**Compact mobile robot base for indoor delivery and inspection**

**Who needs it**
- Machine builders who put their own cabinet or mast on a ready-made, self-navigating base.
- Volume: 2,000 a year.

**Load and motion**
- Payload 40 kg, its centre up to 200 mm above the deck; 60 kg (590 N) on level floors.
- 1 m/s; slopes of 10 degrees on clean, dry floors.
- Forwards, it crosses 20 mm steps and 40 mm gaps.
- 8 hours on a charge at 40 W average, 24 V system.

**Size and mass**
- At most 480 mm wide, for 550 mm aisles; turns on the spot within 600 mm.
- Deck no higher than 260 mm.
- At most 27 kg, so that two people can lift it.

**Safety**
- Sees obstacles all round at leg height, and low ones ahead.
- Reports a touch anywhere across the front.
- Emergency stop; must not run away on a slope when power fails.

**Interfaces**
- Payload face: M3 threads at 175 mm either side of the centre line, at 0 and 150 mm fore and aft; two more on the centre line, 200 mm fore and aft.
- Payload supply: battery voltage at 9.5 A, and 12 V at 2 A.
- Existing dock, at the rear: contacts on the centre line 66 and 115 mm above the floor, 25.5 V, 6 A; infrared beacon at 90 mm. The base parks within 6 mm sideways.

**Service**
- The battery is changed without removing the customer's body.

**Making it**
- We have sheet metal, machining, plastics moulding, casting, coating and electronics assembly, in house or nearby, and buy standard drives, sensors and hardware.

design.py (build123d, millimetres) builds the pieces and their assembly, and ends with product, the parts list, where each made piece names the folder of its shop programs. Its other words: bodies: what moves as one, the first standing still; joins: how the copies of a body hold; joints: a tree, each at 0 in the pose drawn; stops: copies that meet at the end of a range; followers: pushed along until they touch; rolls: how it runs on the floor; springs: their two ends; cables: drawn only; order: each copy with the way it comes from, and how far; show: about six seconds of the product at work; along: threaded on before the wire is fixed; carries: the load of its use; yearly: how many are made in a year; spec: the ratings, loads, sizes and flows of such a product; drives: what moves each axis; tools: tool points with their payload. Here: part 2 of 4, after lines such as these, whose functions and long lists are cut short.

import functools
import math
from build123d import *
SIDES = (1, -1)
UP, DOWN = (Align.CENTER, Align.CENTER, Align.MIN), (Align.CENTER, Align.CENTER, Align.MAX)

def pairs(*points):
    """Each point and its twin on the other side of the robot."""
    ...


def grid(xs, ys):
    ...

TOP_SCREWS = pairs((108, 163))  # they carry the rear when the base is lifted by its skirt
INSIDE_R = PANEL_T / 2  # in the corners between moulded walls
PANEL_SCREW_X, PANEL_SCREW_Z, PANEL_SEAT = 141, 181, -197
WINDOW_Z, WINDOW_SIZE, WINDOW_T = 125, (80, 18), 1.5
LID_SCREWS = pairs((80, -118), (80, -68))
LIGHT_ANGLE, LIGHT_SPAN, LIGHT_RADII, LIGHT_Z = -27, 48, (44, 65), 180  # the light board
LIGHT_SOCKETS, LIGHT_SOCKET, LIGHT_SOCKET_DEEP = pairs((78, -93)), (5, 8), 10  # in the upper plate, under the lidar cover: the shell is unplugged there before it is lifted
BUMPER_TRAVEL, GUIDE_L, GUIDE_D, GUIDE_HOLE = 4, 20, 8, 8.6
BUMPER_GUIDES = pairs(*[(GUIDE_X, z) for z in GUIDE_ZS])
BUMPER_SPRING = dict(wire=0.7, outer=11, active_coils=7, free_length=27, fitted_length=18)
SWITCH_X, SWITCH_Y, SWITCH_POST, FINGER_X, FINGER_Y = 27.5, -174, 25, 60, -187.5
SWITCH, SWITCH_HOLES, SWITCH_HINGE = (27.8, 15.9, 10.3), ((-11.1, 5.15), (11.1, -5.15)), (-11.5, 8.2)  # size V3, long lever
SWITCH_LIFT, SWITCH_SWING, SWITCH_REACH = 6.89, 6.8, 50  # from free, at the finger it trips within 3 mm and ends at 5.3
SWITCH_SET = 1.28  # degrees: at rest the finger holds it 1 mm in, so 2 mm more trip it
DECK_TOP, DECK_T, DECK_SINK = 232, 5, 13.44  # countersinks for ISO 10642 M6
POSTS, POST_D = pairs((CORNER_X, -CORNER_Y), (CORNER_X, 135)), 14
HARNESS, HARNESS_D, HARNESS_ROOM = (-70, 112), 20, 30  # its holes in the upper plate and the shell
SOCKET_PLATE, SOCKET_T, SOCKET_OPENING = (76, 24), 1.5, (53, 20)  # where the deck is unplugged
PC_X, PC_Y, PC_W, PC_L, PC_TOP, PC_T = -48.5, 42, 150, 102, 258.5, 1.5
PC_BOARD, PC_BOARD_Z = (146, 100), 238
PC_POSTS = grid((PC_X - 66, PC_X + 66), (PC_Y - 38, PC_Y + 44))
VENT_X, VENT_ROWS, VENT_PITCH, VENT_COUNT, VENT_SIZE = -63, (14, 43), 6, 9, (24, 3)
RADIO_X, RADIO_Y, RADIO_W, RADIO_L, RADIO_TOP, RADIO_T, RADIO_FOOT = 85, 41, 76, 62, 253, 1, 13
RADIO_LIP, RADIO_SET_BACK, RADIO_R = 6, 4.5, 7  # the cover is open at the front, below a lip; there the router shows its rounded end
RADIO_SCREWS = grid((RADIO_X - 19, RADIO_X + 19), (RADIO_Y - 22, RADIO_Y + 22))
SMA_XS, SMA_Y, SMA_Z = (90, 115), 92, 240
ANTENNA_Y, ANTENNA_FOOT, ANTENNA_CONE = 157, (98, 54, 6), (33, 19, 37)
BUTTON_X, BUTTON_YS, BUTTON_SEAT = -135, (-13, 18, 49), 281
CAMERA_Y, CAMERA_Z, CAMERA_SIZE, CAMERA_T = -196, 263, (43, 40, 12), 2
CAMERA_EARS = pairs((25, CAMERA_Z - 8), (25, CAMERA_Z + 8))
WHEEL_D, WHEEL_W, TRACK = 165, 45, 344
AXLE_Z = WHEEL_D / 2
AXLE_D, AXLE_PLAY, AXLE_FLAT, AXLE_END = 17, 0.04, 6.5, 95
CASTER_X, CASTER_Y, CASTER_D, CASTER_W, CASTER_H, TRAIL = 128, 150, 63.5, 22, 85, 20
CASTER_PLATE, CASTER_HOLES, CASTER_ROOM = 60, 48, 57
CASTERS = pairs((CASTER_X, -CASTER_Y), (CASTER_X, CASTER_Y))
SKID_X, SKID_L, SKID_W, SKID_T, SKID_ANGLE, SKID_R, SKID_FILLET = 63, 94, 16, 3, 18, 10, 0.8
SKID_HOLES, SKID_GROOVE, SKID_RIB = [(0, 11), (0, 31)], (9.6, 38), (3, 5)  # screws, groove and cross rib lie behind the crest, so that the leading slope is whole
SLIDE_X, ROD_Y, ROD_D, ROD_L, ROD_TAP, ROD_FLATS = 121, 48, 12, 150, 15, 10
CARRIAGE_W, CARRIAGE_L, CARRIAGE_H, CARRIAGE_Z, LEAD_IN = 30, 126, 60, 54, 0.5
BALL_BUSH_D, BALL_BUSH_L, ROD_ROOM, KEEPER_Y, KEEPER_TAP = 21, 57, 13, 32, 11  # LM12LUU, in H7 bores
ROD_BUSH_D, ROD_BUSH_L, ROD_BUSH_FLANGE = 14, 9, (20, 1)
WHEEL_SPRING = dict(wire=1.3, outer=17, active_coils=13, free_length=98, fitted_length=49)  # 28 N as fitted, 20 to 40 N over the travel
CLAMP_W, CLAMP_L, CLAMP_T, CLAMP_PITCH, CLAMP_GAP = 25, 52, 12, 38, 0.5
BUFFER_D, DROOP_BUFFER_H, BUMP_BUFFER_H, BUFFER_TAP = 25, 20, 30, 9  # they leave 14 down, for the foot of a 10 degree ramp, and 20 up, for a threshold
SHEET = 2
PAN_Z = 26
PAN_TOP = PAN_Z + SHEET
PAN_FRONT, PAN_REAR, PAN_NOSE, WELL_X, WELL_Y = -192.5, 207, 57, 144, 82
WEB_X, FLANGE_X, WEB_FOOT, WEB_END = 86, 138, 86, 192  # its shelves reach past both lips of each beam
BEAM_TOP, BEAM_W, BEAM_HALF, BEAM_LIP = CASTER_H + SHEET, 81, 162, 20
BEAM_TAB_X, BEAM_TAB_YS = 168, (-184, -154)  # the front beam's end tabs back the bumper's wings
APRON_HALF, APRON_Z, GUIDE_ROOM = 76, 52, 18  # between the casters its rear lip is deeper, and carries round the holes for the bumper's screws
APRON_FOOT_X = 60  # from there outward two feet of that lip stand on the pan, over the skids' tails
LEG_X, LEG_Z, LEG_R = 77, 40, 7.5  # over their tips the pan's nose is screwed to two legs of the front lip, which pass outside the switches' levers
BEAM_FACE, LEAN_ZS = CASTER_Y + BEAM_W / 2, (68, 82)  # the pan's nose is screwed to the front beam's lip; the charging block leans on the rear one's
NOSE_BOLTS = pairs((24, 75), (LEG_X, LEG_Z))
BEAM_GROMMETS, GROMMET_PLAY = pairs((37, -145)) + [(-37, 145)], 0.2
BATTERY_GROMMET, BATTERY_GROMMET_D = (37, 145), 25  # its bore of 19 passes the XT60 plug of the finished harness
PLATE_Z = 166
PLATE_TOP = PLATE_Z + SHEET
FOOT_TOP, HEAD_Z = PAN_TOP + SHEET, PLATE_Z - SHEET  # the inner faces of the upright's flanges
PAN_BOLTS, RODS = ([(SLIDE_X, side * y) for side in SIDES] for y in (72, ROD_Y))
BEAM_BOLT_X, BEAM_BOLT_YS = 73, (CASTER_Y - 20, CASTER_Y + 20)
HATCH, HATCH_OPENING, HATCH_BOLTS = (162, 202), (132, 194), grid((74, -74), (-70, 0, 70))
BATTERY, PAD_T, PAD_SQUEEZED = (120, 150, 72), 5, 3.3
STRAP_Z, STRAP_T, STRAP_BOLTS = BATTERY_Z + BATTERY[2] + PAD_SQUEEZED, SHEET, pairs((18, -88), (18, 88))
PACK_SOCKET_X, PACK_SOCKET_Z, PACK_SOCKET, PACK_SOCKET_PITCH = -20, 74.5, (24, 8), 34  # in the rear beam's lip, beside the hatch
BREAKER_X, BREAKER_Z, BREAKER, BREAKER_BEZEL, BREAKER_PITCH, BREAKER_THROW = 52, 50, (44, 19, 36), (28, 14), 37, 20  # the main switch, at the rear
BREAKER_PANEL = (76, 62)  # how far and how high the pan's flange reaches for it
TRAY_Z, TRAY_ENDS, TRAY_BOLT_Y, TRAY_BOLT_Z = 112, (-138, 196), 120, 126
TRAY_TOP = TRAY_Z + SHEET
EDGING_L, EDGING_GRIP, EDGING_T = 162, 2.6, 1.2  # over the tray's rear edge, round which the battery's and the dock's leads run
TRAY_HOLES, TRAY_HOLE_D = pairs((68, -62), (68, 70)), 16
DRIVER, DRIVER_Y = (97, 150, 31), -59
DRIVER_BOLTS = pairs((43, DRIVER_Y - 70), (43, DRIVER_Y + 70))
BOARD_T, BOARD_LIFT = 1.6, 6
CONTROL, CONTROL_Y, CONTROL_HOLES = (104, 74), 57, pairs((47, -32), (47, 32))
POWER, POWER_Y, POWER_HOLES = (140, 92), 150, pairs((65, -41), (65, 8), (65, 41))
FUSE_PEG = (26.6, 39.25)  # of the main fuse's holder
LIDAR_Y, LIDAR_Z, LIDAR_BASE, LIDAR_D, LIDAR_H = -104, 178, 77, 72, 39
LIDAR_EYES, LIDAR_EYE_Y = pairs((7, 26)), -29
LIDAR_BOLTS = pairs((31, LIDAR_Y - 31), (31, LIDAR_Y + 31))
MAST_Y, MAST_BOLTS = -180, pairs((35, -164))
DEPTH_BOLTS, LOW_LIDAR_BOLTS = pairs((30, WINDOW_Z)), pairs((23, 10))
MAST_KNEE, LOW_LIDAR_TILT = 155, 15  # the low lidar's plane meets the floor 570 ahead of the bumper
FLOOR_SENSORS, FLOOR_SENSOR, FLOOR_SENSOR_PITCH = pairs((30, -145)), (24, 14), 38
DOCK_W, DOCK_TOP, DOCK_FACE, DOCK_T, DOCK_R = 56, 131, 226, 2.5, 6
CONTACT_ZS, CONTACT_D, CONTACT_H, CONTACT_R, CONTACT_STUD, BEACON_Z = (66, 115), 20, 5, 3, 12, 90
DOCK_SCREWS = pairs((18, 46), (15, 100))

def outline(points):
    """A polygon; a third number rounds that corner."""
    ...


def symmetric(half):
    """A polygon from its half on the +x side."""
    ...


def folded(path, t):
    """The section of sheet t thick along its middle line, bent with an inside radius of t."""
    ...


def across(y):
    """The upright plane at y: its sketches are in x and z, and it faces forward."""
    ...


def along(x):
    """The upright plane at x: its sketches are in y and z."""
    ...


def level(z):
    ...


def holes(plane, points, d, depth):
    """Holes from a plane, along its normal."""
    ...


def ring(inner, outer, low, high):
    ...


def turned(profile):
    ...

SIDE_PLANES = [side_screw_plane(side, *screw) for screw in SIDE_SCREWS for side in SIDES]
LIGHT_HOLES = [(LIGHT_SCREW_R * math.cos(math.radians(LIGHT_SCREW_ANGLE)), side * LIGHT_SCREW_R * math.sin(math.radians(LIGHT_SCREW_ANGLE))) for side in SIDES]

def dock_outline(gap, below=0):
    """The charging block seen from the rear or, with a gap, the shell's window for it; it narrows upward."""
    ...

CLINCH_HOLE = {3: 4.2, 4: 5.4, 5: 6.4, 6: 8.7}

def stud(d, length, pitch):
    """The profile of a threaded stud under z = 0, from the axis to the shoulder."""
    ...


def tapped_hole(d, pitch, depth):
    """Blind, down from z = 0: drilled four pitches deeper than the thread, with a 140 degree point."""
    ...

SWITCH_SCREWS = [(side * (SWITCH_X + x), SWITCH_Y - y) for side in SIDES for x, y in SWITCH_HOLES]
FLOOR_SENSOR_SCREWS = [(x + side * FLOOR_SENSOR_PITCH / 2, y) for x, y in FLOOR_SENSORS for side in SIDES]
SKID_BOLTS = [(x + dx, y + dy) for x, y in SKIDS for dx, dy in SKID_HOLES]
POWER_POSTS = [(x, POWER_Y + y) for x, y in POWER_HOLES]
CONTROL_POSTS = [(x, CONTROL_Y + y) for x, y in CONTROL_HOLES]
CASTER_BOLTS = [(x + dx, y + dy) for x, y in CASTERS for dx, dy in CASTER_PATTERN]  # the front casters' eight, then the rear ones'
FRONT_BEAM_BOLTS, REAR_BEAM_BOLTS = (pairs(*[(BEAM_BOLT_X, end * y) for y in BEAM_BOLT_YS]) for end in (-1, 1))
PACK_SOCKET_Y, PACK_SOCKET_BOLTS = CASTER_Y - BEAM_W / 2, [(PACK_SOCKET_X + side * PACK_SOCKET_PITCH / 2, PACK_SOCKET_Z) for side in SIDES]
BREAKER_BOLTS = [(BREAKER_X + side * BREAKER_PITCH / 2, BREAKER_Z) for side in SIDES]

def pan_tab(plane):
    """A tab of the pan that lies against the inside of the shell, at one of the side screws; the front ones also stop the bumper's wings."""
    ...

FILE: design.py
def make_base_pan():
    mid, rear, ear_low = PAN_Z + SHEET / 2, PAN_REAR - SHEET / 2, PAN_TOP + SHEET + 1
    with BuildPart() as pan:
        with BuildSketch(level(PAN_Z)) as outer:
            add(symmetric([(CASTER_X, PAN_FRONT + 8), CASTERS[0], (150, -132), (188, -132, 1.5), (188, -WELL_Y, 6), (WELL_X, -WELL_Y, 20), (WELL_X, WELL_Y, 20),
                           (198, WELL_Y, 3), (196, 112, 5), (150, 112), CASTERS[2], (84, PAN_REAR - 7, 3)]))
            with Locations(*CASTERS):
                Circle(CASTER_ROOM, mode=Mode.SUBTRACT)
            ends = [v for edge in outer.edges().filter_by(GeomType.LINE) for v in edge.vertices()]
            fillet([v for v in ends if any(abs(math.dist((v.X, v.Y), caster) - CASTER_ROOM) < 0.01 for caster in CASTERS)], 2)
            RectangleRounded(*HATCH_OPENING, 6, mode=Mode.SUBTRACT)
            with Locations(*FLOOR_SENSORS):  # no steel under the magnetic sensors
                RectangleRounded(FLOOR_SENSOR[0] + 2, FLOOR_SENSOR[1] + 14, 3, mode=Mode.SUBTRACT)
            with Locations(*SWITCH_SCREWS):  # the switches are set from below
                SlotCenterToCenter(3, 3.4, rotation=90, mode=Mode.SUBTRACT)
        extrude(amount=SHEET)
        extrude(along(0) * folded([(PAN_FRONT + 10, mid), (PAN_FRONT + SHEET / 2, mid), (PAN_FRONT + SHEET / 2, ear_low)], SHEET), amount=LEG_X, both=True)
        nose = [(LEG_X, ear_low), (LEG_X + LEG_R, LEG_Z - LEG_R / 2, 3), (LEG_X + LEG_R, LEG_Z + LEG_R, 5), (PAN_NOSE, LEG_Z + LEG_R, 3), (PAN_NOSE, LEAN_ZS[1])]
        extrude(across(PAN_FRONT) * symmetric(nose), amount=SHEET, dir=(0, 1, 0))
        extrude(along(0) * folded([(PAN_REAR - 10, mid), (rear, mid), (rear, DOCK_TOP)], SHEET), amount=30, both=True)
        extrude(along(0) * folded([(PAN_REAR - 10, mid), (rear, mid), (rear, BREAKER_PANEL[1])], SHEET), amount=BREAKER_PANEL[0], dir=(1, 0, 0))
        extrude(level(LEAN_ZS[0]) * folded([(-35, BEAM_FACE), (-35, rear), (35, rear), (35, BEAM_FACE)], SHEET), amount=LEAN_ZS[1] - LEAN_ZS[0], dir=(0, 0, 1))
        add([pan_tab(plane) for plane in SIDE_PLANES])
        for points, d in ((pairs(*PAN_BOLTS), 5.5), (pairs(*RODS), 7), (pairs((SLIDE_X, 0)), 6.6), (HATCH_BOLTS + SKID_BOLTS, CLINCH_HOLE[4]), (FLOOR_SENSOR_SCREWS, 3.4)):
            add(holes(level(PAN_Z), points, d, SHEET), mode=Mode.SUBTRACT)
        with BuildSketch(across(PAN_FRONT)):  # slots above let the bumper tilt
            with Locations(*BUMPER_GUIDES[:2]):
                Circle(GUIDE_HOLE / 2)
            with Locations(*BUMPER_GUIDES[2:]):
                SlotCenterToCenter(1.4, GUIDE_HOLE, rotation=90)
            with Locations(*NOSE_BOLTS):
                Circle(2.75)
        extrude(amount=-SHEET, mode=Mode.SUBTRACT)
        add(holes(across(PAN_REAR), DOCK_SCREWS + BREAKER_BOLTS, 3.4, SHEET), mode=Mode.SUBTRACT)
        with BuildSketch(across(PAN_REAR)):  # the charging leads, and the main switch
            with Locations((0, 72)):
                SlotOverall(70, 24, rotation=90)
            with Locations((BREAKER_X, BREAKER_Z)):
                RectangleRounded(*BREAKER_BEZEL, 1)
        extrude(amount=SHEET, mode=Mode.SUBTRACT)
        with Locations(*SIDE_PLANES):
            Cylinder(CLINCH_HOLE[3] / 2, 14, mode=Mode.SUBTRACT)
    return pan.part


def make_battery_hatch():
    """The battery comes out downward on it; its plug, the bumper's screws and the floor sensors are reached through its opening."""
    with BuildPart() as hatch:
        with BuildSketch(level(PAN_Z - SHEET)):
            RectangleRounded(*HATCH, 8)
        extrude(amount=SHEET)
        for points, d in ((HATCH_BOLTS, 4.5), (STRAP_BOLTS, 4)):
            add(holes(level(PAN_Z), points, d, -SHEET), mode=Mode.SUBTRACT)
    return hatch.part


def skid_slopes(lift=0):
    """What lies above a skid's sole or, with a lift, above the floor of its hollow."""
    end, tip = SKID_L / 2, lift - SKID_T
    with BuildPart() as slopes:
        profile = [(-end, PAN_Z), (-end, tip), (0, tip - end * math.tan(math.radians(SKID_ANGLE)), SKID_R - lift), (end, tip), (end, PAN_Z)]
        extrude(Plane.YZ * outline(profile), amount=SKID_W, both=True)
    return slopes.part


def sole_rim(part):
    """The edges round the faces that look down."""
    edges = [edge for face in part.faces() if face.normal_at().Z < -0.5 for edge in face.edges()]
    return [edge for edge in edges if edges.count(edge) == 1]


def skid_body():
    """It lies against the pan with z = 0, and has its crest at y = 0; the screws' heads lie in a groove of the trailing slope."""
    with BuildPart() as body:
        with BuildSketch():
            RectangleRounded(SKID_W, SKID_L, SKID_T)
        extrude(amount=-PAN_Z, taper=1)
        add(skid_slopes(), mode=Mode.INTERSECT)
        fillet(sole_rim(body.part), SKID_T / 2)
        with BuildSketch(level(-SKID_T)):
            with Locations((0, SKID_RIB[1])):
                RectangleRounded(*SKID_GROOVE, 1, align=(Align.CENTER, Align.MIN))
        extrude(amount=-PAN_Z, taper=-1, mode=Mode.SUBTRACT)
        fillet(body.faces().filter_by(Plane.XY).sort_by(Axis.Z)[0].edges(), SKID_FILLET)
    return body.part


def make_sill_skid():
    with BuildPart() as hollow:
        with BuildSketch():
            with Locations((0, SKID_RIB[0])):
                RectangleRounded(SKID_W - 2 * SKID_T, SKID_L / 2 - SKID_T, 1, align=(Align.CENTER, Align.MAX))
        extrude(amount=-PAN_Z, taper=1)
        add(skid_slopes(SKID_T), mode=Mode.INTERSECT)
        fillet(sole_rim(hollow.part), SKID_FILLET)
    with BuildPart() as skid:
        add(skid_body())
        add(hollow.part, mode=Mode.SUBTRACT)
        add(holes(level(0), SKID_HOLES, 4.5, -SKID_T), mode=Mode.SUBTRACT)
    return skid.part


def make_upright():
    """A channel at x = +WEB_X; the other side takes the same piece turned round."""
    web, foot, top, shelf = WEB_X + SHEET / 2, PAN_TOP + SHEET / 2, PLATE_Z - SHEET / 2, BEAM_TOP + SHEET / 2
    with BuildPart() as upright:
        extrude(across(0) * folded([(FLANGE_X, foot), (web, foot), (web, top), (FLANGE_X, top)], SHEET), amount=WEB_END, both=True)
        extrude(along(WEB_X) * symmetric([(WEB_FOOT, PAN_Z), (WEB_FOOT, BEAM_TOP + 8, 20), (WEB_END, BEAM_TOP + 8), (WEB_END, 125, 6), (152, PLATE_Z - 8), (152, PLATE_Z + 1)]), amount=60, dir=(1, 0, 0), mode=Mode.INTERSECT)
        for y in (-CASTER_Y, CASTER_Y):
            extrude(across(y) * folded([(web, BEAM_TOP + 10), (web, shelf), (BEAM_BOLT_X - 8, shelf)], SHEET), amount=WEB_END - CASTER_Y, both=True)
        with BuildSketch(along(WEB_X)):
            with Locations((0, AXLE_Z + (DROOP + BUMP) / 2)):  # the motor's lead, with room for the travel
                SlotOverall(BUMP - DROOP + 16, 28, rotation=90)
            with Locations(*pairs((75, 135))):
                RectangleRounded(50, 30, 10)
            with Locations(*pairs((TRAY_BOLT_Y, TRAY_BOLT_Z))):
                Circle(2.25)
        extrude(amount=SHEET, mode=Mode.SUBTRACT)
        for points, d in (([(SLIDE_X, 0)], 6.6), (RODS, 7), (PAN_BOLTS, CLINCH_HOLE[5])):  # the rods' feet float until they are tightened, so the carriage sets them parallel
            add(holes(level(PAN_TOP), points, d, SHEET), mode=Mode.SUBTRACT)
        add(holes(level(BEAM_TOP), [(BEAM_BOLT_X, side * y) for y in BEAM_BOLT_YS for side in SIDES], 5.5, SHEET), mode=Mode.SUBTRACT)
        for points, d in (([(SLIDE_X, 0)], 6.6), (RODS, ROD_BUSH_D)):  # the rod bushes' seats are reamed H7 after bending, and stay bare
            add(holes(level(HEAD_Z), points, d, SHEET), mode=Mode.SUBTRACT)
        with BuildSketch(level(PLATE_Z)):  # room for the posts' studs, whichever way round it stands
            with Locations(*[(POSTS[0][0], side * (POSTS[2][1] - POSTS[0][1]) / 2) for side in SIDES]):
                SlotCenterToCenter(-POSTS[0][1] - POSTS[2][1], 6.6, rotation=90)
        extrude(amount=-SHEET, mode=Mode.SUBTRACT)
    return upright.part


def beam_channel(y):
    side, top = BEAM_W / 2 - SHEET / 2, BEAM_TOP - SHEET / 2
    with BuildPart() as channel:
        extrude(along(0) * folded([(y - side, BEAM_TOP - BEAM_LIP), (y - side, top), (y + side, top), (y + side, BEAM_TOP - BEAM_LIP)], SHEET), amount=BEAM_HALF, both=True)
    return channel.part


def make_front_beam():
    """Carries the front casters and the pan's nose, and backs the bumper from corner to corner."""
    tab, top, low, rear = BEAM_TAB_X - SHEET / 2, BEAM_TOP - SHEET / 2, BEAM_TOP - BEAM_LIP, across(BEAM_W - BEAM_FACE)
    with BuildPart() as beam:
        add(beam_channel(-CASTER_Y))
        extrude(across(BEAM_TAB_YS[0]) * folded([(-tab, low), (-tab, top), (tab, top), (tab, low)], SHEET), amount=BEAM_TAB_YS[1] - BEAM_TAB_YS[0], dir=(0, 1, 0))
        leg = [(LEG_X - LEG_R, low), (LEG_X - LEG_R, LEG_Z - LEG_R, 3), (LEG_X + LEG_R, LEG_Z - LEG_R, 3), (LEG_X + LEG_R, low)]
        for side in SIDES:
            extrude(across(-BEAM_FACE) * outline([(side * x, *rest) for x, *rest in leg]), amount=SHEET, dir=(0, 1, 0))
        for points, d in ((CASTER_BOLTS[:8], CLINCH_HOLE[6]), (FRONT_BEAM_BOLTS, CLINCH_HOLE[5]), (MAST_BOLTS, CLINCH_HOLE[4]), (BEAM_GROMMETS[:2], TRAY_HOLE_D + GROMMET_PLAY)):
            add(holes(level(BEAM_TOP), points, d, -SHEET), mode=Mode.SUBTRACT)
        add(holes(across(-BEAM_FACE), NOSE_BOLTS, CLINCH_HOLE[5], -SHEET), mode=Mode.SUBTRACT)
        with BuildSketch(across(-BEAM_FACE)):  # room for the washers of the bumper's upper guides
            with Locations(*[(x, z - 5) for x, z in BUMPER_GUIDES[2:]]):
                SlotCenterToCenter(10, GUIDE_ROOM, rotation=90)
        extrude(amount=-SHEET, mode=Mode.SUBTRACT)
        apron = [(APRON_FOOT_X, APRON_Z, 6), (APRON_FOOT_X, PAN_TOP, 1), (APRON_HALF, PAN_TOP, 1), (APRON_HALF, APRON_Z, 10), (APRON_HALF + BEAM_LIP, low)]
        extrude(rear * symmetric(apron), amount=SHEET, dir=(0, -1, 0))
        add(holes(rear, BUMPER_GUIDES[2:], GUIDE_ROOM, SHEET), mode=Mode.SUBTRACT)
    return beam.part


def make_caster_beam():
    """Carries the rear casters, and in its front lip the battery's socket."""
    with BuildPart() as beam:
        add(beam_channel(CASTER_Y))
        for points, d in ((CASTER_BOLTS[8:], CLINCH_HOLE[6]), (REAR_BEAM_BOLTS, CLINCH_HOLE[5]), (BEAM_GROMMETS[2:], TRAY_HOLE_D + GROMMET_PLAY), ([BATTERY_GROMMET], BATTERY_GROMMET_D + GROMMET_PLAY)):
            add(holes(level(BEAM_TOP), points, d, -SHEET), mode=Mode.SUBTRACT)
        with BuildSketch(across(PACK_SOCKET_Y)):
            with Locations((PACK_SOCKET_X, PACK_SOCKET_Z)):
                RectangleRounded(PACK_SOCKET[0] + 0.4, PACK_SOCKET[1] + 0.4, 1)
            with Locations(*PACK_SOCKET_BOLTS):
                Circle(1.7)
        extrude(amount=-SHEET, mode=Mode.SUBTRACT)
    return beam.part


def make_upper_plate():
    mid = PLATE_Z + SHEET / 2
    with BuildPart() as plate:
        with BuildSketch(level(PLATE_Z)):
            add(symmetric([(60, -148, 6), (122, PANEL_SEAT + 9, 4), (PANEL_SCREW_X + 7, PANEL_SEAT + 9), (PANEL_SCREW_X + 7, -165, 6), (FLANGE_X, -120, 6), (FLANGE_X, 154, 10), (100, 180, 10), (76, 180, 4), (76, 130, 6)]))
            with Locations((0, 21)):  # open over the control board, as it is at the rear over the power board's plugs and fuses
                RectangleRounded(160, 148, 8, mode=Mode.SUBTRACT)
            with Locations(*LIGHT_SOCKETS):
                Rectangle(*[v + 2 * GROMMET_PLAY for v in LIGHT_SOCKET], mode=Mode.SUBTRACT)
        extrude(amount=SHEET)
        for x in (PANEL_SCREW_X, -PANEL_SCREW_X):  # ears for the front panel
            extrude(along(x) * folded([(PANEL_SEAT + 12, mid), (PANEL_SEAT + SHEET / 2, mid), (PANEL_SEAT + SHEET / 2, PANEL_SCREW_Z + 6)], SHEET), amount=7, both=True)
        add(holes(across(PANEL_SEAT), pairs((PANEL_SCREW_X, PANEL_SCREW_Z)), CLINCH_HOLE[3], -SHEET), mode=Mode.SUBTRACT)
        for points, d in ((POSTS, 6.6), (pairs((SLIDE_X, 0)), 12), (pairs(*RODS), ROD_BUSH_D + 2), (DRIVER_BOLTS[:2] + POWER_POSTS[:1], 8), (LIDAR_BOLTS + LID_SCREWS + TOP_SCREWS, CLINCH_HOLE[3]), ([HARNESS], HARNESS_D + GROMMET_PLAY)):
            add(holes(level(PLATE_Z), points, d, SHEET), mode=Mode.SUBTRACT)
    return plate.part


LOW_LIDAR = Pos(0, MAST_Y + SHEET / 2, MAST_KNEE) * Rot(LOW_LIDAR_TILT, 0, 0) * Pos(0, 5, SHEET / 2)  # its seat, on the bracket's top flange


def make_sensor_bracket():
    y, foot, end = MAST_Y + SHEET / 2, BEAM_TOP + SHEET / 2, (LOW_LIDAR * Pos(0, 18, -SHEET / 2)).position
    with BuildPart() as bracket:
        extrude(along(0) * folded([(end.Y, end.Z), (y, MAST_KNEE), (y, foot), (y + 23, foot)], SHEET), amount=44, both=True)
        extrude(across(MAST_Y) * symmetric([(44, BEAM_TOP), (44, WINDOW_Z + 12, 4), (29, MAST_KNEE - 10, 4), (29, MAST_KNEE + 20)]), amount=30, dir=(0, 1, 0), mode=Mode.INTERSECT)
        add(holes(level(BEAM_TOP), MAST_BOLTS, 4.5, SHEET), mode=Mode.SUBTRACT)
        add(holes(across(MAST_Y), DEPTH_BOLTS, 3.4, -SHEET), mode=Mode.SUBTRACT)
        add(holes(Plane(LOW_LIDAR), LOW_LIDAR_BOLTS, 3.4, -SHEET), mode=Mode.SUBTRACT)
        with BuildSketch(across(MAST_Y)):
            with Locations((0, WINDOW_Z)):
                RectangleRounded(30, 14, 2)
        extrude(amount=-SHEET, mode=Mode.SUBTRACT)
    return bracket.part


def make_battery_strap():
    leg, lip, foot, top = BATTERY[1] / 2 + STRAP_T / 2 + 0.5, BATTERY[0] / 2 + STRAP_T / 2 + 0.5, PAN_Z + STRAP_T / 2, STRAP_Z + STRAP_T / 2
    with BuildPart() as strap:
        extrude(along(0) * folded([(-leg - 19, foot), (-leg, foot), (-leg, top), (leg, top), (leg, foot), (leg + 19, foot)], STRAP_T), amount=26, both=True)
        extrude(across(0) * folded([(-lip, top - 30), (-lip, top), (lip, top), (lip, top - 30)], STRAP_T), amount=22, both=True)
        add(holes(level(PAN_Z), STRAP_BOLTS, 4.5, STRAP_T), mode=Mode.SUBTRACT)
    return strap.part


PAD_QUARTER = [(BATTERY[0] / 2 - 5, 20, 5), (25, 20, 5), (25, BATTERY[1] / 2 - 5, 5)]
PAD_OUTLINE = [(a * x, b * y, r) for a, b in ((1, 1), (-1, 1), (-1, -1), (1, -1)) for x, y, r in PAD_QUARTER[::a * b]]


def make_battery_pad():
    with BuildPart() as pad:
        extrude(outline(PAD_OUTLINE), amount=PAD_T)
    return pad.part


def make_tray():
    side, mid = WEB_X - SHEET / 2, TRAY_Z + SHEET / 2
    with BuildPart() as tray:
        extrude(across(TRAY_ENDS[0]) * folded([(-side, TRAY_BOLT_Z + 8), (-side, mid), (side, mid), (side, TRAY_BOLT_Z + 8)], SHEET), amount=TRAY_ENDS[1] - TRAY_ENDS[0], dir=(0, 1, 0))
        for points, d in ((TRAY_HOLES, TRAY_HOLE_D + GROMMET_PLAY), (DRIVER_BOLTS + CONTROL_POSTS + POWER_POSTS, CLINCH_HOLE[3])):
            add(holes(level(TRAY_Z), points, d, SHEET), mode=Mode.SUBTRACT)
        add(holes(along(-WEB_X), pairs((TRAY_BOLT_Y, TRAY_BOLT_Z)), CLINCH_HOLE[4], 2 * WEB_X), mode=Mode.SUBTRACT)
    return tray.part


# ---------------------------------------------------------------- suspension; each piece lies about x = 0

CLAMP_BOLTS, CARRIAGE_BORES, KEEPERS = ([(0, side * y) for side in SIDES] for y in (CLAMP_PITCH / 2, ROD_Y, KEEPER_Y))
AXLE_R, CLAMP_Z, CARRIAGE_TOP = (AXLE_D - AXLE_PLAY) / 2, AXLE_Z - AXLE_FLAT, CARRIAGE_Z + CARRIAGE_H
NOTCH_L, NOTCH_H = CLAMP_L + 1, CLAMP_Z + CLAMP_GAP - CARRIAGE_Z
DROOP, BUMP = FOOT_TOP + DROOP_BUFFER_H - (CLAMP_Z - CLAMP_T), HEAD_Z - BUMP_BUFFER_H - CARRIAGE_TOP


def make_wheel_carriage():
    """Its underside is z = 0, and the wheel lies at +x. One reamed bore alone locates the axle; a notch opens it from below for the clamp plate."""
    with BuildPart() as carriage:
        Box(CARRIAGE_W, CARRIAGE_L, CARRIAGE_H, align=UP)
        add(holes(along(-CARRIAGE_W), [(0, AXLE_Z - CARRIAGE_Z)], AXLE_D, 2 * CARRIAGE_W), mode=Mode.SUBTRACT)
        add(holes(level(0), CARRIAGE_BORES, BALL_BUSH_D, BALL_BUSH_L), mode=Mode.SUBTRACT)
        mouths = carriage.faces().sort_by(Axis.X)[-1].edges() + carriage.faces().sort_by(Axis.Z)[0].edges()
        chamfer(mouths.filter_by(GeomType.CIRCLE), LEAD_IN)
        Box(CARRIAGE_W, NOTCH_L, NOTCH_H, align=UP, mode=Mode.SUBTRACT)
        for points, d in ((CARRIAGE_BORES, ROD_ROOM), (CLAMP_BOLTS, 6.6)):
            add(holes(level(0), points, d, CARRIAGE_H), mode=Mode.SUBTRACT)
        with Locations(*[Location((x, y, 0), (180, 0, 0)) for x, y in KEEPERS]):  # the washers of these screws keep the ball bushes in
            add(tapped_hole(5, 0.8, KEEPER_TAP), mode=Mode.SUBTRACT)
    return carriage.part


def make_clamp_plate():
    """Drawn up against the axle's flat, it takes the motor's torque."""
    with BuildPart() as plate:
        Box(CLAMP_W, CLAMP_L, CLAMP_T, align=DOWN)
        add(holes(level(0), CLAMP_BOLTS, 6, -CLAMP_T), mode=Mode.SUBTRACT)
    return plate.part


def coil(spring):
    with BuildPart() as tube:
        Cylinder(spring["outer"] / 2, spring["fitted_length"], align=UP)
        Cylinder(spring["outer"] / 2 - spring["wire"], spring["fitted_length"], align=UP, mode=Mode.SUBTRACT)
    return tube.part


def make_wheel_spring():
    return coil(WHEEL_SPRING)


def make_bumper_spring():
    return coil(BUMPER_SPRING)


# ---------------------------------------------------------------- charging contacts and boards

def dock_body(wall=0):
    """The charging block's outside or, with a wall, the room in it."""
    with BuildPart() as body:
        extrude(across(PAN_REAR) * offset(dock_outline(0), -wall, mode=Mode.PRIVATE), amount=DOCK_FACE - wall - PAN_REAR, dir=(0, 1, 0), taper=1)
        fillet(body.faces().sort_by(Axis.Y)[-1].edges(), INSIDE_R + DOCK_T - wall)
    return body.part


def make_contact_block():
    deep = DOCK_FACE - DOCK_T - PAN_REAR
    with BuildPart() as block:
        add(dock_body())
        add(dock_body(DOCK_T), mode=Mode.SUBTRACT)
        with Locations(*[Location((x, PAN_REAR, z), (-90, 0, 0)) for x, z in DOCK_SCREWS]):
            Cone(2.9, 3.1, deep, align=UP)
            Cone(1.2, 1.05, deep, align=UP, mode=Mode.SUBTRACT)
        add(holes(across(DOCK_FACE), [(0, z) for z in CONTACT_ZS], 5.3, DOCK_T), mode=Mode.SUBTRACT)
        add(holes(across(DOCK_FACE), [(0, BEACON_Z)], 8, DOCK_T), mode=Mode.SUBTRACT)
    return block.part


def make_charging_contact():
    r = CONTACT_D / 2
    with BuildPart() as contact:
        revolve(Plane.XZ * outline([*stud(5, CONTACT_STUD, 0.8), (r, 0), (r, CONTACT_H, CONTACT_R), (0, CONTACT_H)]), Axis.Z)
    return contact.part


def board(size, screws, pegs=()):
    with BuildPart() as laminate:
        with BuildSketch():
            RectangleRounded(*size, 3)
            for points, d in ((screws, 3.2), (pegs, 2.4)):
                for point in points:
                    with Locations(point):
                        Circle(d / 2, mode=Mode.SUBTRACT)
        extrude(amount=BOARD_T)
    return laminate.part


def make_power_board():
    return board(POWER, POWER_HOLES, [FUSE_PEG])


def make_control_board():
    return board(CONTROL, CONTROL_HOLES)


def make_light_board():
    with BuildPart() as laminate:
        with BuildSketch():
            Circle(LIGHT_RADII[1])
            reach = LIGHT_RADII[1] * math.sin(math.radians(LIGHT_SPAN / 2))
            with Locations((LIGHT_RADII[0] - 1, 0)):
                Rectangle(40, 2 * reach, align=(Align.MIN, Align.CENTER), mode=Mode.INTERSECT)
            with Locations(*LIGHT_HOLES):
                Circle(1.6, mode=Mode.SUBTRACT)
        extrude(amount=BOARD_T)
    return laminate.part


# ---------------------------------------------------------------- bought units

# Hub motor: z points out of the robot
RIM_R, HALF = 64, WHEEL_W / 2
HUB_BEARINGS = (-21, 8)
STATOR_R, STACK, TEETH, TOOTH_W = 52, 24, 27, 5  # insulated laminations of 0.35; each tooth carries 24 turns of 0.9 wire
COIL_RADII, COIL_MOUTH, COIL_LINER, END_TURNS = (36.5, 50.5), 2, 0.3, 5  # the slots are open to the air gap, and are wound through their mouths

def make_motor_axle():
    end, seat = AXLE_END - TRACK / 2, SLIDE_X + CARRIAGE_W / 2 - TRACK / 2
    with BuildPart() as axle:
        add(turned([(4.5, end), (AXLE_R - 0.8, end), (AXLE_R, end + 0.8), (AXLE_R, seat), (11, seat), (11, HUB_BEARINGS[0]), (8.5, HUB_BEARINGS[0]), (8.5, 17.5), (8, 18), (0, 18), (0, -6), (4.5, -6)]))
        with Locations((0, -AXLE_FLAT - 2, seat)):
            Box(AXLE_D, 4, seat - end, align=DOWN, mode=Mode.SUBTRACT)
    return axle.part


def stator_slots(inset):
    """The room between the parallel teeth."""
    with BuildSketch() as slots:
        Circle(COIL_RADII[1] - inset)
        Circle(COIL_RADII[0] + inset, mode=Mode.SUBTRACT)
        with PolarLocations(sum(COIL_RADII) / 2, TEETH, start_angle=180 / TEETH):
            Rectangle(COIL_RADII[1] - COIL_RADII[0] + 1, TOOTH_W + 2 * inset, mode=Mode.SUBTRACT)
    return slots.sketch


def make_motor_stator():
    half = STACK / 2
    with BuildPart() as stator:
        add(turned([(8.5, -11), (11, -11), (11, -3), (33, -3), (33, -half), (STATOR_R, -half), (STATOR_R, half), (33, half), (33, 1), (11, 1), (11, 8), (8.5, 8)]))
        extrude(stator_slots(0), amount=half, both=True, mode=Mode.SUBTRACT)
        with PolarLocations(STATOR_R, TEETH):
            Box(5, COIL_MOUTH, STACK, mode=Mode.SUBTRACT)
    return stator.part


def make_motor_winding():
    half, inner, outer = STACK / 2, 2 * COIL_RADII[0], 2 * COIL_RADII[1]
    with BuildPart() as winding:
        add([ring(inner, outer, -half - END_TURNS, -half), ring(inner, outer, half, half + END_TURNS)])
        extrude(stator_slots(COIL_LINER), amount=half, both=True)
    return winding.part


def make_motor_encoder():
    with BuildPart() as encoder:
        add(ring(46, 62, -9.6, -8))
        with PolarLocations(27, 3):
            with Locations((0, 0, -8)):
                Cylinder(2.5, 5, align=UP)
        with Locations((0, 26, -9.6)):  # the reader, facing the pole ring on the cover
            Box(6, 5, 1.5, align=DOWN)
    return encoder.part


def make_motor_rim():
    return turned([(0, HALF), (40, HALF), (43, HALF - 1), (56, HALF - 1), (58, HALF), (RIM_R, HALF), (RIM_R, -19), (59, -19), (59, 18.5), (22, 18.5), (22, 8), (17.5, 8), (17.5, 18), (14, 18), (14, 19.5), (0, 19.5)])


def make_motor_magnets():
    with BuildPart() as magnets:
        add(ring(111, 118, -13, 13))
        with PolarLocations(54.2, 30):
            Box(3, 10, 24)
    return magnets.part


def make_motor_cover():
    with BuildPart() as cover:
        add(turned([(11.3, -HALF), (RIM_R, -HALF), (RIM_R, -19), (28, -19), (28, -12), (22, -12), (22, -11), (17.5, -11), (17.5, -21), (14, -21), (14, -21.4), (11.3, -21.4)]))
        with PolarLocations(60, 6):
            with Locations((0, 0, -HALF)):
                Cylinder(3, 1.2, align=DOWN)
    return cover.part


def make_tyre():
    r = WHEEL_D / 2
    grooves = [p for z in (-7, 0, 7) for p in ((r, z - 0.8), (r - 1.5, z - 0.8), (r - 1.5, z + 0.8), (r, z + 0.8))]
    return turned([(RIM_R, -HALF), (r, -HALF, 12), *grooves, (r, HALF, 12), (RIM_R, HALF)])


def make_bearing_inner():
    return ring(17, 22.8, 0, 10)


def make_bearing_outer():
    return ring(23, 35, 0, 10)


# Caster: the plate's top is z = 0, the wheel trails at +y.
CASTER_AXLE, CASTER_HUB = CASTER_D / 2 - CASTER_H, 26


def make_caster_plate():
    with BuildPart() as plate:
        with BuildSketch():
            RectangleRounded(CASTER_PLATE, CASTER_PLATE, 5)
            with GridLocations(CASTER_HOLES, CASTER_HOLES, 2, 2):
                Circle(3.1, mode=Mode.SUBTRACT)
        extrude(amount=-2)
        add(turned([(0, -2), (15, -2), (18.5, -5.8), (4, -5.8), (4, -12.1), (6, -12.1), (4, -14), (0, -14)]))  # upper race and king pin
    return plate.part


def make_caster_fork():
    with BuildPart() as fork:
        leg = CASTER_HUB / 2 + 1
        extrude(across(0) * folded([(-leg, -CASTER_H), (-leg, -11), (leg, -11), (leg, -CASTER_H)], 2), amount=CASTER_D, both=True)
        extrude(along(0) * outline([(-18, -9), (-18, -18, 4), (TRAIL - 4, CASTER_AXLE - 9, 5), (TRAIL + 9, CASTER_AXLE - 6, 5), (18, -9)]), amount=20, both=True, mode=Mode.INTERSECT)
        add(turned([(0, -10), (19, -10), (18, -5.9), (0, -5.9)]))
        Cylinder(4.1, 30, mode=Mode.SUBTRACT)
        add(holes(along(-leg - 3), [(TRAIL, CASTER_AXLE)], 6, 2 * leg + 6))
        for side in SIDES:
            with BuildSketch(along(side * (leg + 1))):
                with Locations((TRAIL, CASTER_AXLE)):
                    RegularPolygon(5, 6, major_radius=False)
            extrude(amount=side * 3)
    return fork.part


def make_caster_wheel():
    r, w, hub = CASTER_D / 2, CASTER_W / 2, CASTER_HUB / 2 - 0.2
    half = [(3.1, hub), (7, hub), (7, 4), (21, 4), (22, w), (r, w, 5)]
    return turned(half + [(x, -z, *rest) for x, z, *rest in reversed(half)])


def make_lidar_base():
    with BuildPart() as base:
        with BuildSketch():
            RectangleRounded(LIDAR_BASE, LIDAR_BASE, 8)
        extrude(amount=7)
        Cylinder(LIDAR_D / 2, 12, align=UP)
        Cylinder(8, 30, align=UP)
        add(holes(level(0), [(x, y - LIDAR_Y) for x, y in LIDAR_BOLTS], 3.4, 7), mode=Mode.SUBTRACT)
        with Locations((0, 0, 27)):
            Cylinder(11, 3, align=UP)
    return base.part


def make_lidar_head():
    with BuildPart() as head:
        add(turned([(8.05, 12.1), (LIDAR_D / 2, 12.1), (LIDAR_D / 2 - 2, LIDAR_H, 4), (0, LIDAR_H), (0, 30.1), (11.1, 30.1), (11.1, 26.9), (8.05, 26.9)]))
        add(holes(across(LIDAR_EYE_Y), LIDAR_EYES, 10, 8), mode=Mode.SUBTRACT)  # laser and receiver
    return head.part


def make_lidar_lens():
    return turned([(0, 0), (5, 0), (5, 2), (3, 2.7), (0, 3)])


def make_depth_camera():
    with BuildPart() as camera:
        with BuildSketch(across(0)):
            RectangleRounded(80, 20, 3)
        extrude(amount=20)
        add(holes(across(-19), [(-25, 0), (-12, 0), (22, 0)], 8, 1), mode=Mode.SUBTRACT)
        add(holes(across(0), [(x, 0) for x, _ in DEPTH_BOLTS], 3, 6), mode=Mode.SUBTRACT)
    return camera.part


def make_low_lidar():
    """It stands on z = 0 and looks along -y."""
    with BuildPart() as lidar:
        Box(56, 20, 18, align=(Align.CENTER, Align.MIN, Align.MIN))
        with Locations((0, 1, 9)):
            Cylinder(12, 11)
        add(holes(level(0), LOW_LIDAR_BOLTS, 3, 6), mode=Mode.SUBTRACT)
    return lidar.part


def make_floor_sensor():
    with BuildPart() as sensor:
        with BuildSketch():
            SlotOverall(FLOOR_SENSOR_PITCH + 9, 10)
            with GridLocations(FLOOR_SENSOR_PITCH, 0, 2, 1):
                Circle(1.5, mode=Mode.SUBTRACT)
        extrude(amount=4.5)
        with Locations((0, 0, -3)):
            Box(*FLOOR_SENSOR, 14, align=UP)
    return sensor.part


def make_battery():
    with BuildPart() as pack:
        Box(*BATTERY, align=UP)
        fillet(pack.edges(), 3)
    return pack.part


def make_pack_socket():
    """Two power poles and four signal pins. z points out of its mouth, from its flange."""
    w, h = PACK_SOCKET
    with BuildPart() as socket:
        Box(PACK_SOCKET_PITCH + 8, h + 3, 5, align=DOWN)
        Box(w, h, 14, align=DOWN)
        Box(w, h, SHEET, align=UP)
        chamfer(socket.edges().filter_by(Axis.Z), 1)
        extrude(level(SHEET) * pack_key(0), amount=-10, mode=Mode.SUBTRACT)
        add(holes(level(0), pairs((PACK_SOCKET_PITCH / 2, 0)), 3, -5), mode=Mode.SUBTRACT)
    return socket.part


def pack_key(play):
    """The mouth's outline: one corner is cut off, so that the plug fits one way."""
    x, y = PACK_SOCKET[0] / 2 - 1.2 - play, PACK_SOCKET[1] / 2 - 1.2 - play
    return outline([(-x, -y), (x, -y), (x, y - 2), (x - 2, y), (-x, y)])


def make_pack_plug():
    """Angled: the leads leave at its side. z = 0 is the socket's mouth."""
    with BuildPart() as plug:
        Box(PACK_SOCKET[0], PACK_SOCKET[1] + 6, 15, align=UP)
        fillet(plug.edges().filter_by(Axis.X), 2)
        extrude(pack_key(0), amount=-9.5)
    return plug.part


def make_breaker_case():
    """z points out of the robot, from the inside of the flange that it is screwed to."""
    w, h = BREAKER_BEZEL
    with BuildPart() as case:
        Box(*BREAKER, align=DOWN)
        Box(w - 0.8, h - 0.8, SHEET + 1, align=UP)
        Box(w - 3, h - 3, 14, mode=Mode.SUBTRACT)
        Cylinder(1.05, h - 1.6, rotation=(90, 0, 0), mode=Mode.SUBTRACT)
        add(holes(level(0), pairs((BREAKER_PITCH / 2, 0)), 3, -6), mode=Mode.SUBTRACT)
        with Locations(*pairs((10, 0, -BREAKER[2]))):
            Box(6.3, 0.8, 8, align=DOWN)
    return case.part


def make_breaker_rocker():
    w, h = BREAKER_BEZEL
    with BuildPart() as rocker:
        extrude(Plane.XZ * Rot(0, 0, -BREAKER_THROW / 2) * symmetric([(3, -3), (w / 2 - 3.5, 1), (w / 2 - 3.5, 6, 1), (2, 4.5)]), amount=h / 2 - 1.7, both=True)
        Cylinder(1, h - 1.8, rotation=(90, 0, 0))
    return rocker.part


def make_motor_driver():
    w, l, h = DRIVER
    with BuildPart() as driver:
        Box(w, l, 3, align=UP)
        Box(w - 24, l - 22, h, align=UP)
        with Locations(*pairs((w / 2 - 6, 0, 3))):  # plug-in terminals for supply, phases, encoders and CAN
            Box(12, l - 36, 15, align=UP)
        with Locations((0, 0, h)):
            with GridLocations(7, 0, 9, 1):
                Box(3.5, l - 34, 4, mode=Mode.SUBTRACT)
        add(holes(level(0), [(x, y - DRIVER_Y) for x, y in DRIVER_BOLTS], 3.5, 3), mode=Mode.SUBTRACT)
    return driver.part


# Application computer: z = 0 is the board's underside
PC_EDGE = -PC_BOARD[1] / 2


def make_computer():
    with BuildPart() as computer:
        Box(*PC_BOARD, BOARD_T, align=UP)
        add(holes(level(0), [(x - PC_X, y - PC_Y) for x, y in PC_POSTS], 3.2, BOARD_T), mode=Mode.SUBTRACT)
        with Locations((VENT_X - PC_X, -10, BOARD_T)):
            Box(50, 44, 3, align=UP)
            with GridLocations(5, 0, 10, 1):
                Box(1.5, 44, 13, align=UP)
        for x, w, h in ((-22, 20, 8), (17, 16, 9), (56, 10, 11)):
            with Locations((x, PC_EDGE + 5, BOARD_T)):
                Box(w, 10, h, align=UP)
        with Locations((-22, -PC_EDGE - 5, BOARD_T)):  # header for the harness
            Box(40, 8, 9, align=UP)
    return computer.part


def make_computer_header():
    with BuildPart() as header:
        Box(28, 8, 8, align=UP)
        with Locations((0, -3, 4)):
            Box(24, 6, 4, mode=Mode.SUBTRACT)
    return header.part


def make_computer_port():
    with BuildPart() as port:
        Box(15, 18, 7, align=UP)
        with Locations((0, -6, 3.5)):
            Box(13, 12, 5, mode=Mode.SUBTRACT)
    return port.part


def make_computer_jack():
    """3.5 mm; z points out of its mouth."""
    with BuildPart() as jack:
        Box(7, 8, 11, align=DOWN)
        Cylinder(3, 2, align=UP)
        Cylinder(1.8, 18, mode=Mode.SUBTRACT)
    return jack.part


def make_radio():
    half, h, face = (RADIO_W - 5) / 2, RADIO_TOP - RADIO_T - DECK_TOP, across(RADIO_SET_BACK - RADIO_L / 2)
    with BuildPart() as radio:
        extrude(face * symmetric([(half, 0, RADIO_R), (half, h)]), amount=RADIO_L - RADIO_SET_BACK - 0.5, dir=(0, 1, 0))
        with BuildSketch(face):  # the end plate lies sunk in the case, between two screw heads
            add(symmetric([(half - 2, 8, RADIO_R - 2), (half - 2, h - 2)]))
            with Locations(*pairs((half - 7, h - 7))):
                Circle(2.2, mode=Mode.SUBTRACT)
        extrude(amount=-0.8, mode=Mode.SUBTRACT)
        add(holes(face, [(0, 4.5)], 5, -6), mode=Mode.SUBTRACT)
        add(holes(level(h), [(x - RADIO_X, y - RADIO_Y) for x, y in RADIO_SCREWS], 3, -7), mode=Mode.SUBTRACT)
    return radio.part


def make_sma_plug():
    with BuildPart() as plug:
        Cylinder(3, SMA_Y - RADIO_Y - RADIO_L / 2, align=UP)
        with BuildSketch(level(3)):
            RegularPolygon(4, 6, major_radius=False)
        extrude(amount=7)
    return plug.part


def make_antenna():
    w, l, t = ANTENNA_FOOT
    with BuildPart() as antenna:
        with BuildSketch():
            SlotOverall(w, l)
        extrude(amount=t)
        fillet(antenna.faces().sort_by(Axis.Z)[-1].edges(), 2)
        low, high, h = ANTENNA_CONE
        add(turned([(0, t), (low / 2, t), (high / 2, h, 1.5), (high / 2 - 3, h), (high / 2 - 3, h - 1), (0, h - 1)]))
        Cylinder(4, 12, align=DOWN)  # M8 stud
    return antenna.part


def make_docking_camera():
    """z points forward from its back."""
    w, h, deep = CAMERA_SIZE
    with BuildPart() as camera:
        Box(w, h, deep, align=UP)
        chamfer(camera.edges().filter_by(Axis.Z), 4)
        with BuildSketch():
            for x, z in CAMERA_EARS:
                with Locations((x - math.copysign(3, x), z - CAMERA_Z)):
                    SlotCenterToCenter(6, 7)
                with Locations((x, z - CAMERA_Z)):
                    Circle(1.2, mode=Mode.SUBTRACT)
        extrude(amount=2)
        add(turned([(0, deep), (18.5, deep), (17.5, deep + 4), (9, deep + 4), (7.5, deep + 2.5), (0, deep + 2.5)]))
        with Locations((0, h / 2, 5)):
            Box(w - 14, 6, 6, mode=Mode.SUBTRACT)
        add(holes(level(deep), pairs((15, -15), (15, 15)), 2.5, -2), mode=Mode.SUBTRACT)
    return camera.part


def make_camera_lens():
    return turned([(0, 0), (7, 0), (7, 0.4), (4, 1.2), (0, 1.5)])


def button_body(head, tabs):
    """A 16 mm panel button; the head's underside is z = 0."""
    with BuildPart() as body:
        add(turned([(0, -3.1), (6.1, -3.1), (6.1, head), (8.3, head), (9, head - 0.7), (9, 0), (8, 0), (8, -22), (6.5, -22), (6.5, -30), (0, -30)]))
        with Locations(*[(x, y, -30) for x, y in tabs]):
            Box(0.5, 2.8, 7, align=DOWN)
    return body.part


def make_button_body():
    return button_body(2, grid((-4, 0, 4), [0]))


def make_button_cap():
    return turned([(0, -0.5), (6, -0.5), (6, 2.3, 0.3), (4.6, 2.3), (4.6, 1.9), (3.6, 1.9), (3.6, 2.3), (0, 2.3)])


def make_stop_body():
    return button_body(1, grid((-3, 3), (-3, 3)))


def make_stop_cap():
    return turned([(0, -0.5), (6, -0.5), (6, 3), (10, 3), (10, 5, 1), (5, 6.2), (0, 6.5)])


def make_button_nut():
    return nut(16, 18, 3)


def make_switch_case():
    (l, h, t), mid = SWITCH, SWITCH[2] / 2
    with BuildPart() as case:
        Box(l, h, t, align=UP)
        fillet(case.edges().filter_by(Axis.Z), 1)
        with Locations(*[(SWITCH_HINGE[0], h / 2 + 0.2, z) for z in (1.2, t - 1.2)]):  # ears for the lever's pin
            Box(3, 2, 2.4)
        with Locations((*SWITCH_HINGE, mid)):
            Cylinder(0.8, t - 2, mode=Mode.SUBTRACT)
        add(holes(level(0), SWITCH_HOLES, 3.1, t), mode=Mode.SUBTRACT)
        with Locations(Location((6.3, h / 2, mid), (90, 0, 0))):
            Cylinder(2, 12, mode=Mode.SUBTRACT)
        with Locations((-9, -h / 2 - 3.5, mid)):  # common
            Box(0.5, 9, 4.8)
        with Locations(*[(l / 2 + 3.5, y, mid) for y in (4.5, -1.5)]):  # normally closed, normally open
            Box(9, 0.5, 4.8)
    return case.part


def make_switch_lever():
    mid = SWITCH[2] / 2
    with BuildPart() as lever:
        with Locations(Location((*SWITCH_HINGE, mid), (0, 0, SWITCH_LIFT))):
            Cylinder(0.7, SWITCH[2] - 2.2)
            with Locations((SWITCH_REACH / 2, 0.65, 0)):
                Box(SWITCH_REACH, 0.5, 4.4)
        with Locations(Location((6.3, 10.85, mid), (90, 0, 0))):  # the plunger
            Cylinder(1.5, 4, align=UP)
    return lever.part


def make_beacon_receiver():
    return turned([(0, -9), (5, -9), (5, -DOCK_T), (4, -DOCK_T), (4, 1, 1), (0, 1)])


BARREL_R, TERMINAL_L = 1.65, 17


def make_ring_terminal():
    with BuildPart() as terminal:
        with BuildSketch():
            Circle(4)
            Rectangle(6.8, 2.8, align=(Align.MIN, Align.CENTER))
            Circle(2.65, mode=Mode.SUBTRACT)
        extrude(amount=0.75)
        with Locations(along(6.2).location * Pos(0, BARREL_R)):
            add(ring(1.8, 2 * BARREL_R, 0, 4.8))
    return terminal.part


def make_terminal_sleeve():
    with BuildPart() as sleeve:
        with Locations(along(0).location * Pos(0, BARREL_R)):
            add(ring(2 * BARREL_R + 0.06, 4.3, 7, TERMINAL_L))
    return sleeve.part


def make_cable_clip():
    with BuildPart() as clip:
        with BuildSketch(across(-5)):
            with Locations((9, 5)):
                Circle(5)
            with Locations((2.5, 1)):
                Rectangle(13, 2)
            with Locations((9, 5)):
                Circle(3, mode=Mode.SUBTRACT)
        extrude(amount=-10)
        Cylinder(1.7, 4, mode=Mode.SUBTRACT)
    return clip.part


def make_slide_rod():
    """Tapped at its foot; a spanner holds it by the flats at its head."""
    with BuildPart() as rod:
        Cylinder(ROD_D / 2 - 0.005, ROD_L, align=UP)  # h6
        chamfer(rod.edges().filter_by(GeomType.CIRCLE), LEAD_IN)
        Cylinder(3, ROD_TAP, align=UP, mode=Mode.SUBTRACT)
        with Locations(*pairs((ROD_FLATS / 2 + 2, 0, ROD_L))):
            Box(4, ROD_D, 8, align=DOWN, mode=Mode.SUBTRACT)
    return rod.part


def make_ball_bush():
    with BuildPart() as bush:
        Cylinder(BALL_BUSH_D / 2, BALL_BUSH_L, align=UP)
        chamfer(bush.edges().filter_by(GeomType.CIRCLE), 0.4)
        add([ring(20, BALL_BUSH_D, z, z + 1.3) for z in (5.5, BALL_BUSH_L - 6.8)], mode=Mode.SUBTRACT)  # grooves for retaining rings
        add([ring(0, 17.4, z, z + 0.6) for z in (0, BALL_BUSH_L - 0.6)], mode=Mode.SUBTRACT)  # the seals lie a little inside the sleeve
        Cylinder(ROD_D / 2 + 0.02, BALL_BUSH_L, align=UP, mode=Mode.SUBTRACT)
    return bush.part


def make_rod_bush():
    """Its flange, above z = 0, is the spring's seat."""
    (flange, t), bore, r = ROD_BUSH_FLANGE, ROD_D / 2, ROD_BUSH_D / 2
    end = t - ROD_BUSH_L
    return turned([(bore, end), (r - 0.46, end), (r, end + 0.8), (r, 0), (flange / 2, 0), (flange / 2, t, 0.2), (bore + 0.3, t), (bore, t - 0.3)])


def buffer(high):
    return turned([(0, BUFFER_TAP), (3, BUFFER_TAP), (3, 0), (BUFFER_D / 2, 0), (BUFFER_D / 2, high, 2), (0, high)])


def make_lead_clip():
    """It sticks on by z = 0; the lead runs along y."""
    with BuildPart() as clip:
        Box(12, 12, 1.2, align=UP)
        with BuildSketch(across(0)):
            with Locations((0, 2.8)):
                Circle(2.5)
                Circle(1.6, mode=Mode.SUBTRACT)
                Rectangle(6, 2.2, align=(Align.MIN, Align.CENTER), mode=Mode.SUBTRACT)
        extrude(amount=3, both=True)
    return clip.part


def panel_socket(size, deep, mouth):
    """It snaps into its plate from below, by a barb on each of two thin walls; the plate's underside is z = 0."""
    w, l = size
    barb = mouth - 1.5
    with BuildPart() as socket:
        Box(w, l, deep, align=DOWN)
        Box(w + 2, l + 2, 1.2, align=DOWN)
        Box(w, l, mouth, align=UP)
        extrude(along(0) * symmetric([(l / 2 + 0.6, barb), (l / 2, mouth)]), amount=1.5, both=True)
        with Locations((0, 0, mouth)):
            Box(w - 1.6, l - 1.6, 9, align=DOWN, mode=Mode.SUBTRACT)
    return socket.part


def latching_plug(size):
    """z = 0 is its socket's mouth."""
    w, l = size
    with BuildPart() as plug:
        Box(w, l, 5, align=UP)
        Box(w - 1.6, l - 1.6, 8.5, align=DOWN)
    return plug.part


def make_tray_edging():
    """The sheet's lower edge is the x axis."""
    with BuildPart() as edging:
        with BuildSketch(along(0)):
            add(outline([(-EDGING_GRIP, -EDGING_T), (EDGING_T, -EDGING_T, 1), (EDGING_T, SHEET + EDGING_T, 1), (-EDGING_GRIP, SHEET + EDGING_T)]))
            Rectangle(EDGING_GRIP, SHEET, align=(Align.MAX, Align.MIN), mode=Mode.SUBTRACT)
        extrude(amount=EDGING_L / 2, both=True)
    return edging.part


def grommet(hole, bore, t, lip=2.5):
    r, flange = hole / 2, hole / 2 + lip
    return turned([(bore / 2, 2, 0.4), (flange, 2, 0.8), (flange, 0, 0.8), (r, 0), (r, -t), (flange, -t, 0.8), (flange, -t - 2, 0.8), (bore / 2, -t - 2, 0.4)])


def bushing(hole, t):
    """Four barbed fingers snap behind a panel t thick."""
    r, barb = hole / 2 - 0.05, -t - 0.1
    with BuildPart() as part:
        add(turned([(r - 0.9, 1.5, 0.5), (r + 1.5, 1.5), (r + 1.5, 0), (r, 0), (r, barb), (r + 0.4, barb), (r - 0.3, barb - 1.5), (r - 0.9, barb - 1.5)]))
        with PolarLocations(0, 2, angular_range=180):
            Box(2 * hole, 0.2 * hole, t + 2, align=DOWN, mode=Mode.SUBTRACT)
    return part.part


# ---------------------------------------------------------------- standard fasteners

def screw(d, length, head, key):
    """A shank along -z under a head's profile, with a hexagon socket."""
    top = max(z for _, z, *_ in head)
    with BuildPart() as part:
        add(turned([(0, -length), (0.39 * d, -length), (d / 2, 0.11 * d - length), *head, (0, top)]))
        with BuildSketch(level(top)):
            RegularPolygon(key / 2, 6, major_radius=False)
        extrude(amount=-0.35 * d, mode=Mode.SUBTRACT)
    return part.part


@functools.cache
def button_screw(d, length):
    across_head, high, key = {3: (5.7, 1.65, 2), 4: (7.6, 2.2, 2.5), 5: (9.5, 2.75, 3), 6: (10.5, 3.3, 4)}[d]
    r = across_head / 2
    return screw(d, length, [(d / 2, 0), (r, 0), (r, 0.2 * high), (0.8 * r, 0.65 * high), (0.48 * r, high)], key)


@functools.cache
def cap_screw(d, length):
    across_head, key = {2: (3.8, 1.5), 3: (5.5, 2.5), 6: (10, 5)}[d]
    return screw(d, length, [(d / 2, 0), (across_head / 2, 0), (across_head / 2, 0.9 * d), (0.45 * across_head, d)], key)


@functools.cache
def flat_screw(d, length):
    return screw(d, length, [(d / 2, -0.62 * d), (1.12 * d, 0)], {3: 2, 6: 4}[d])


@functools.cache
def tapping_screw():
    with BuildPart() as part:
        add(turned([(0, -9.5), (0.3, -9.5), (1.45, -7.2), (1.45, 0), (2.75, 0), (2.75, 1.4), (1.8, 2.4), (0, 2.4)]))
        with Locations((0, 0, 2.4), Location((0, 0, 2.4), (0, 0, 90))):
            Box(2.8, 0.6, 2.6, mode=Mode.SUBTRACT)
    return part.part


def make_bumper_guide():
    """A plain round spacer, with no groove that could catch in the flange: M5 stud below z = 0, M5 hole above."""
    r = GUIDE_D / 2
    return turned([(0, -7), (2, -7), (2.5, -6.5), (2.5, 0), (r, 0), (r, GUIDE_L - 0.5), (r - 0.5, GUIDE_L), (2.5, GUIDE_L), (2.5, GUIDE_L - 11), (0, GUIDE_L - 11)])


def make_guide_screw():
    """With its captive washer, whose underside is z = 0."""
    return screw(5, 9, [(2.5, 0), (7.5, 0), (7.5, 1), (4.75, 1), (4.75, 3), (3.5, 4.7)], 3)


def nut(d, flats, high):
    with BuildPart() as part:
        with BuildSketch():
            RegularPolygon(flats / 2, 6, major_radius=False)
            Circle(d / 2, mode=Mode.SUBTRACT)
        extrude(amount=high)
    return part.part


@functools.cache
def clinch_nut(d):
    body, high = {3: (6.3, 1.5), 4: (7.9, 2), 5: (8.7, 2), 6: (11, 4)}[d]
    return turned([(d / 2, -0.9), (CLINCH_HOLE[d] / 2, -0.9), (CLINCH_HOLE[d] / 2, 0), (body / 2, 0), (body / 2, high), (d / 2, high)])


def lock_nut(d):
    flats, hexagon, high = {4: (7, 3.2, 5), 6: (10, 5.2, 7)}[d]
    with BuildPart() as part:
        add(nut(d, flats, hexagon))
        add(ring(d, 0.92 * flats, hexagon, high))
    return part.part


def hexagon_standoff(high, tapped, stud=0):
    """M3, 5.5 across flats."""
    with BuildPart() as standoff:
        Cylinder(3.25, high, align=UP)
        chamfer(standoff.edges().filter_by(GeomType.CIRCLE), 0.44)
        with BuildSketch():
            RegularPolygon(2.75, 6, major_radius=False, rotation=30)
        extrude(amount=high, mode=Mode.INTERSECT)
        with Locations((0, 0, high)):
            Cylinder(1.5, tapped, align=DOWN, mode=Mode.SUBTRACT)
        if stud:
            add(turned([(0, 0), (1.18, 0), (1.18, -0.75), (1.5, -0.75), (1.5, 0.3 - stud), (1.2, -stud), (0, -stud)]))
    return standoff.part

# ---------------------------------------------------------------- places

def upright_at(z, points):
    return [Pos(x, y, z) for x, y in points]


def hanging_at(z, points):
    return [Location((x, y, z), (180, 0, 0)) for x, y in points]


def facing(way, y, points):
    """Their own z points along y, that way."""
    return [Location((x, y, z), (-90 * way, 0, 0)) for x, z in points]


def outward(side, x, y, z):
    """Its own z points out of that side of the robot, and its y up."""
    return Plane((side * x, y, z), x_dir=(0, side, 0), z_dir=(side, 0, 0)).location


def both_sides(points):
    return [(side * x, y) for side in SIDES for x, y in points]


HUBS = [outward(side, TRACK / 2, 0, AXLE_Z) for side in SIDES]
SLIDES = [Rot(0, 0, turn) * Pos(SLIDE_X, 0, 0) for turn in (0, 180)]
SWITCH_Z, SWITCH_T = PAN_TOP + SWITCH_POST, SWITCH[2]
SWITCHES = [Location((SWITCH_X, SWITCH_Y, SWITCH_Z + SWITCH_T), (180, 0, 0)), Location((-SWITCH_X, SWITCH_Y, SWITCH_Z), (0, 0, 180))]
LEVER_SET = Pos(*SWITCH_HINGE) * Rot(0, 0, -SWITCH_SET) * Pos(*SWITCH_HINGE).inverse()
BUTTONS = [Pos(BUTTON_X, y, BUTTON_SEAT) for y in BUTTON_YS]
BOARD_Z, PC_FACE = TRAY_TOP + BOARD_LIFT, PC_BOARD_Z + BOARD_T
GUIDE_SEAT, DOCK_BACK = PAN_FRONT + SHEET - GUIDE_L, DOCK_FACE - DOCK_T
CONTACTS = [(0, z) for z in CONTACT_ZS]
TERMINALS = [place * Rot(0, 0, turn) for place, turn in zip(facing(-1, DOCK_BACK - 2.5, CONTACTS), (-90, -65))]
TRAY_SCREWS = [(side, y) for side in SIDES for y in (-TRAY_BOLT_Y, TRAY_BOLT_Y)]
MAIN_SWITCH, = facing(1, PAN_REAR - SHEET, [(BREAKER_X, BREAKER_Z)])
PACK_INLET, = facing(-1, PACK_SOCKET_Y + SHEET, [(PACK_SOCKET_X, PACK_SOCKET_Z)])
SOCKET_DEEP, SOCKET_MOUTH, LIGHT_MOUTH = 14, DECK_TOP + SOCKET_T + 1.6, PLATE_TOP + 1.8
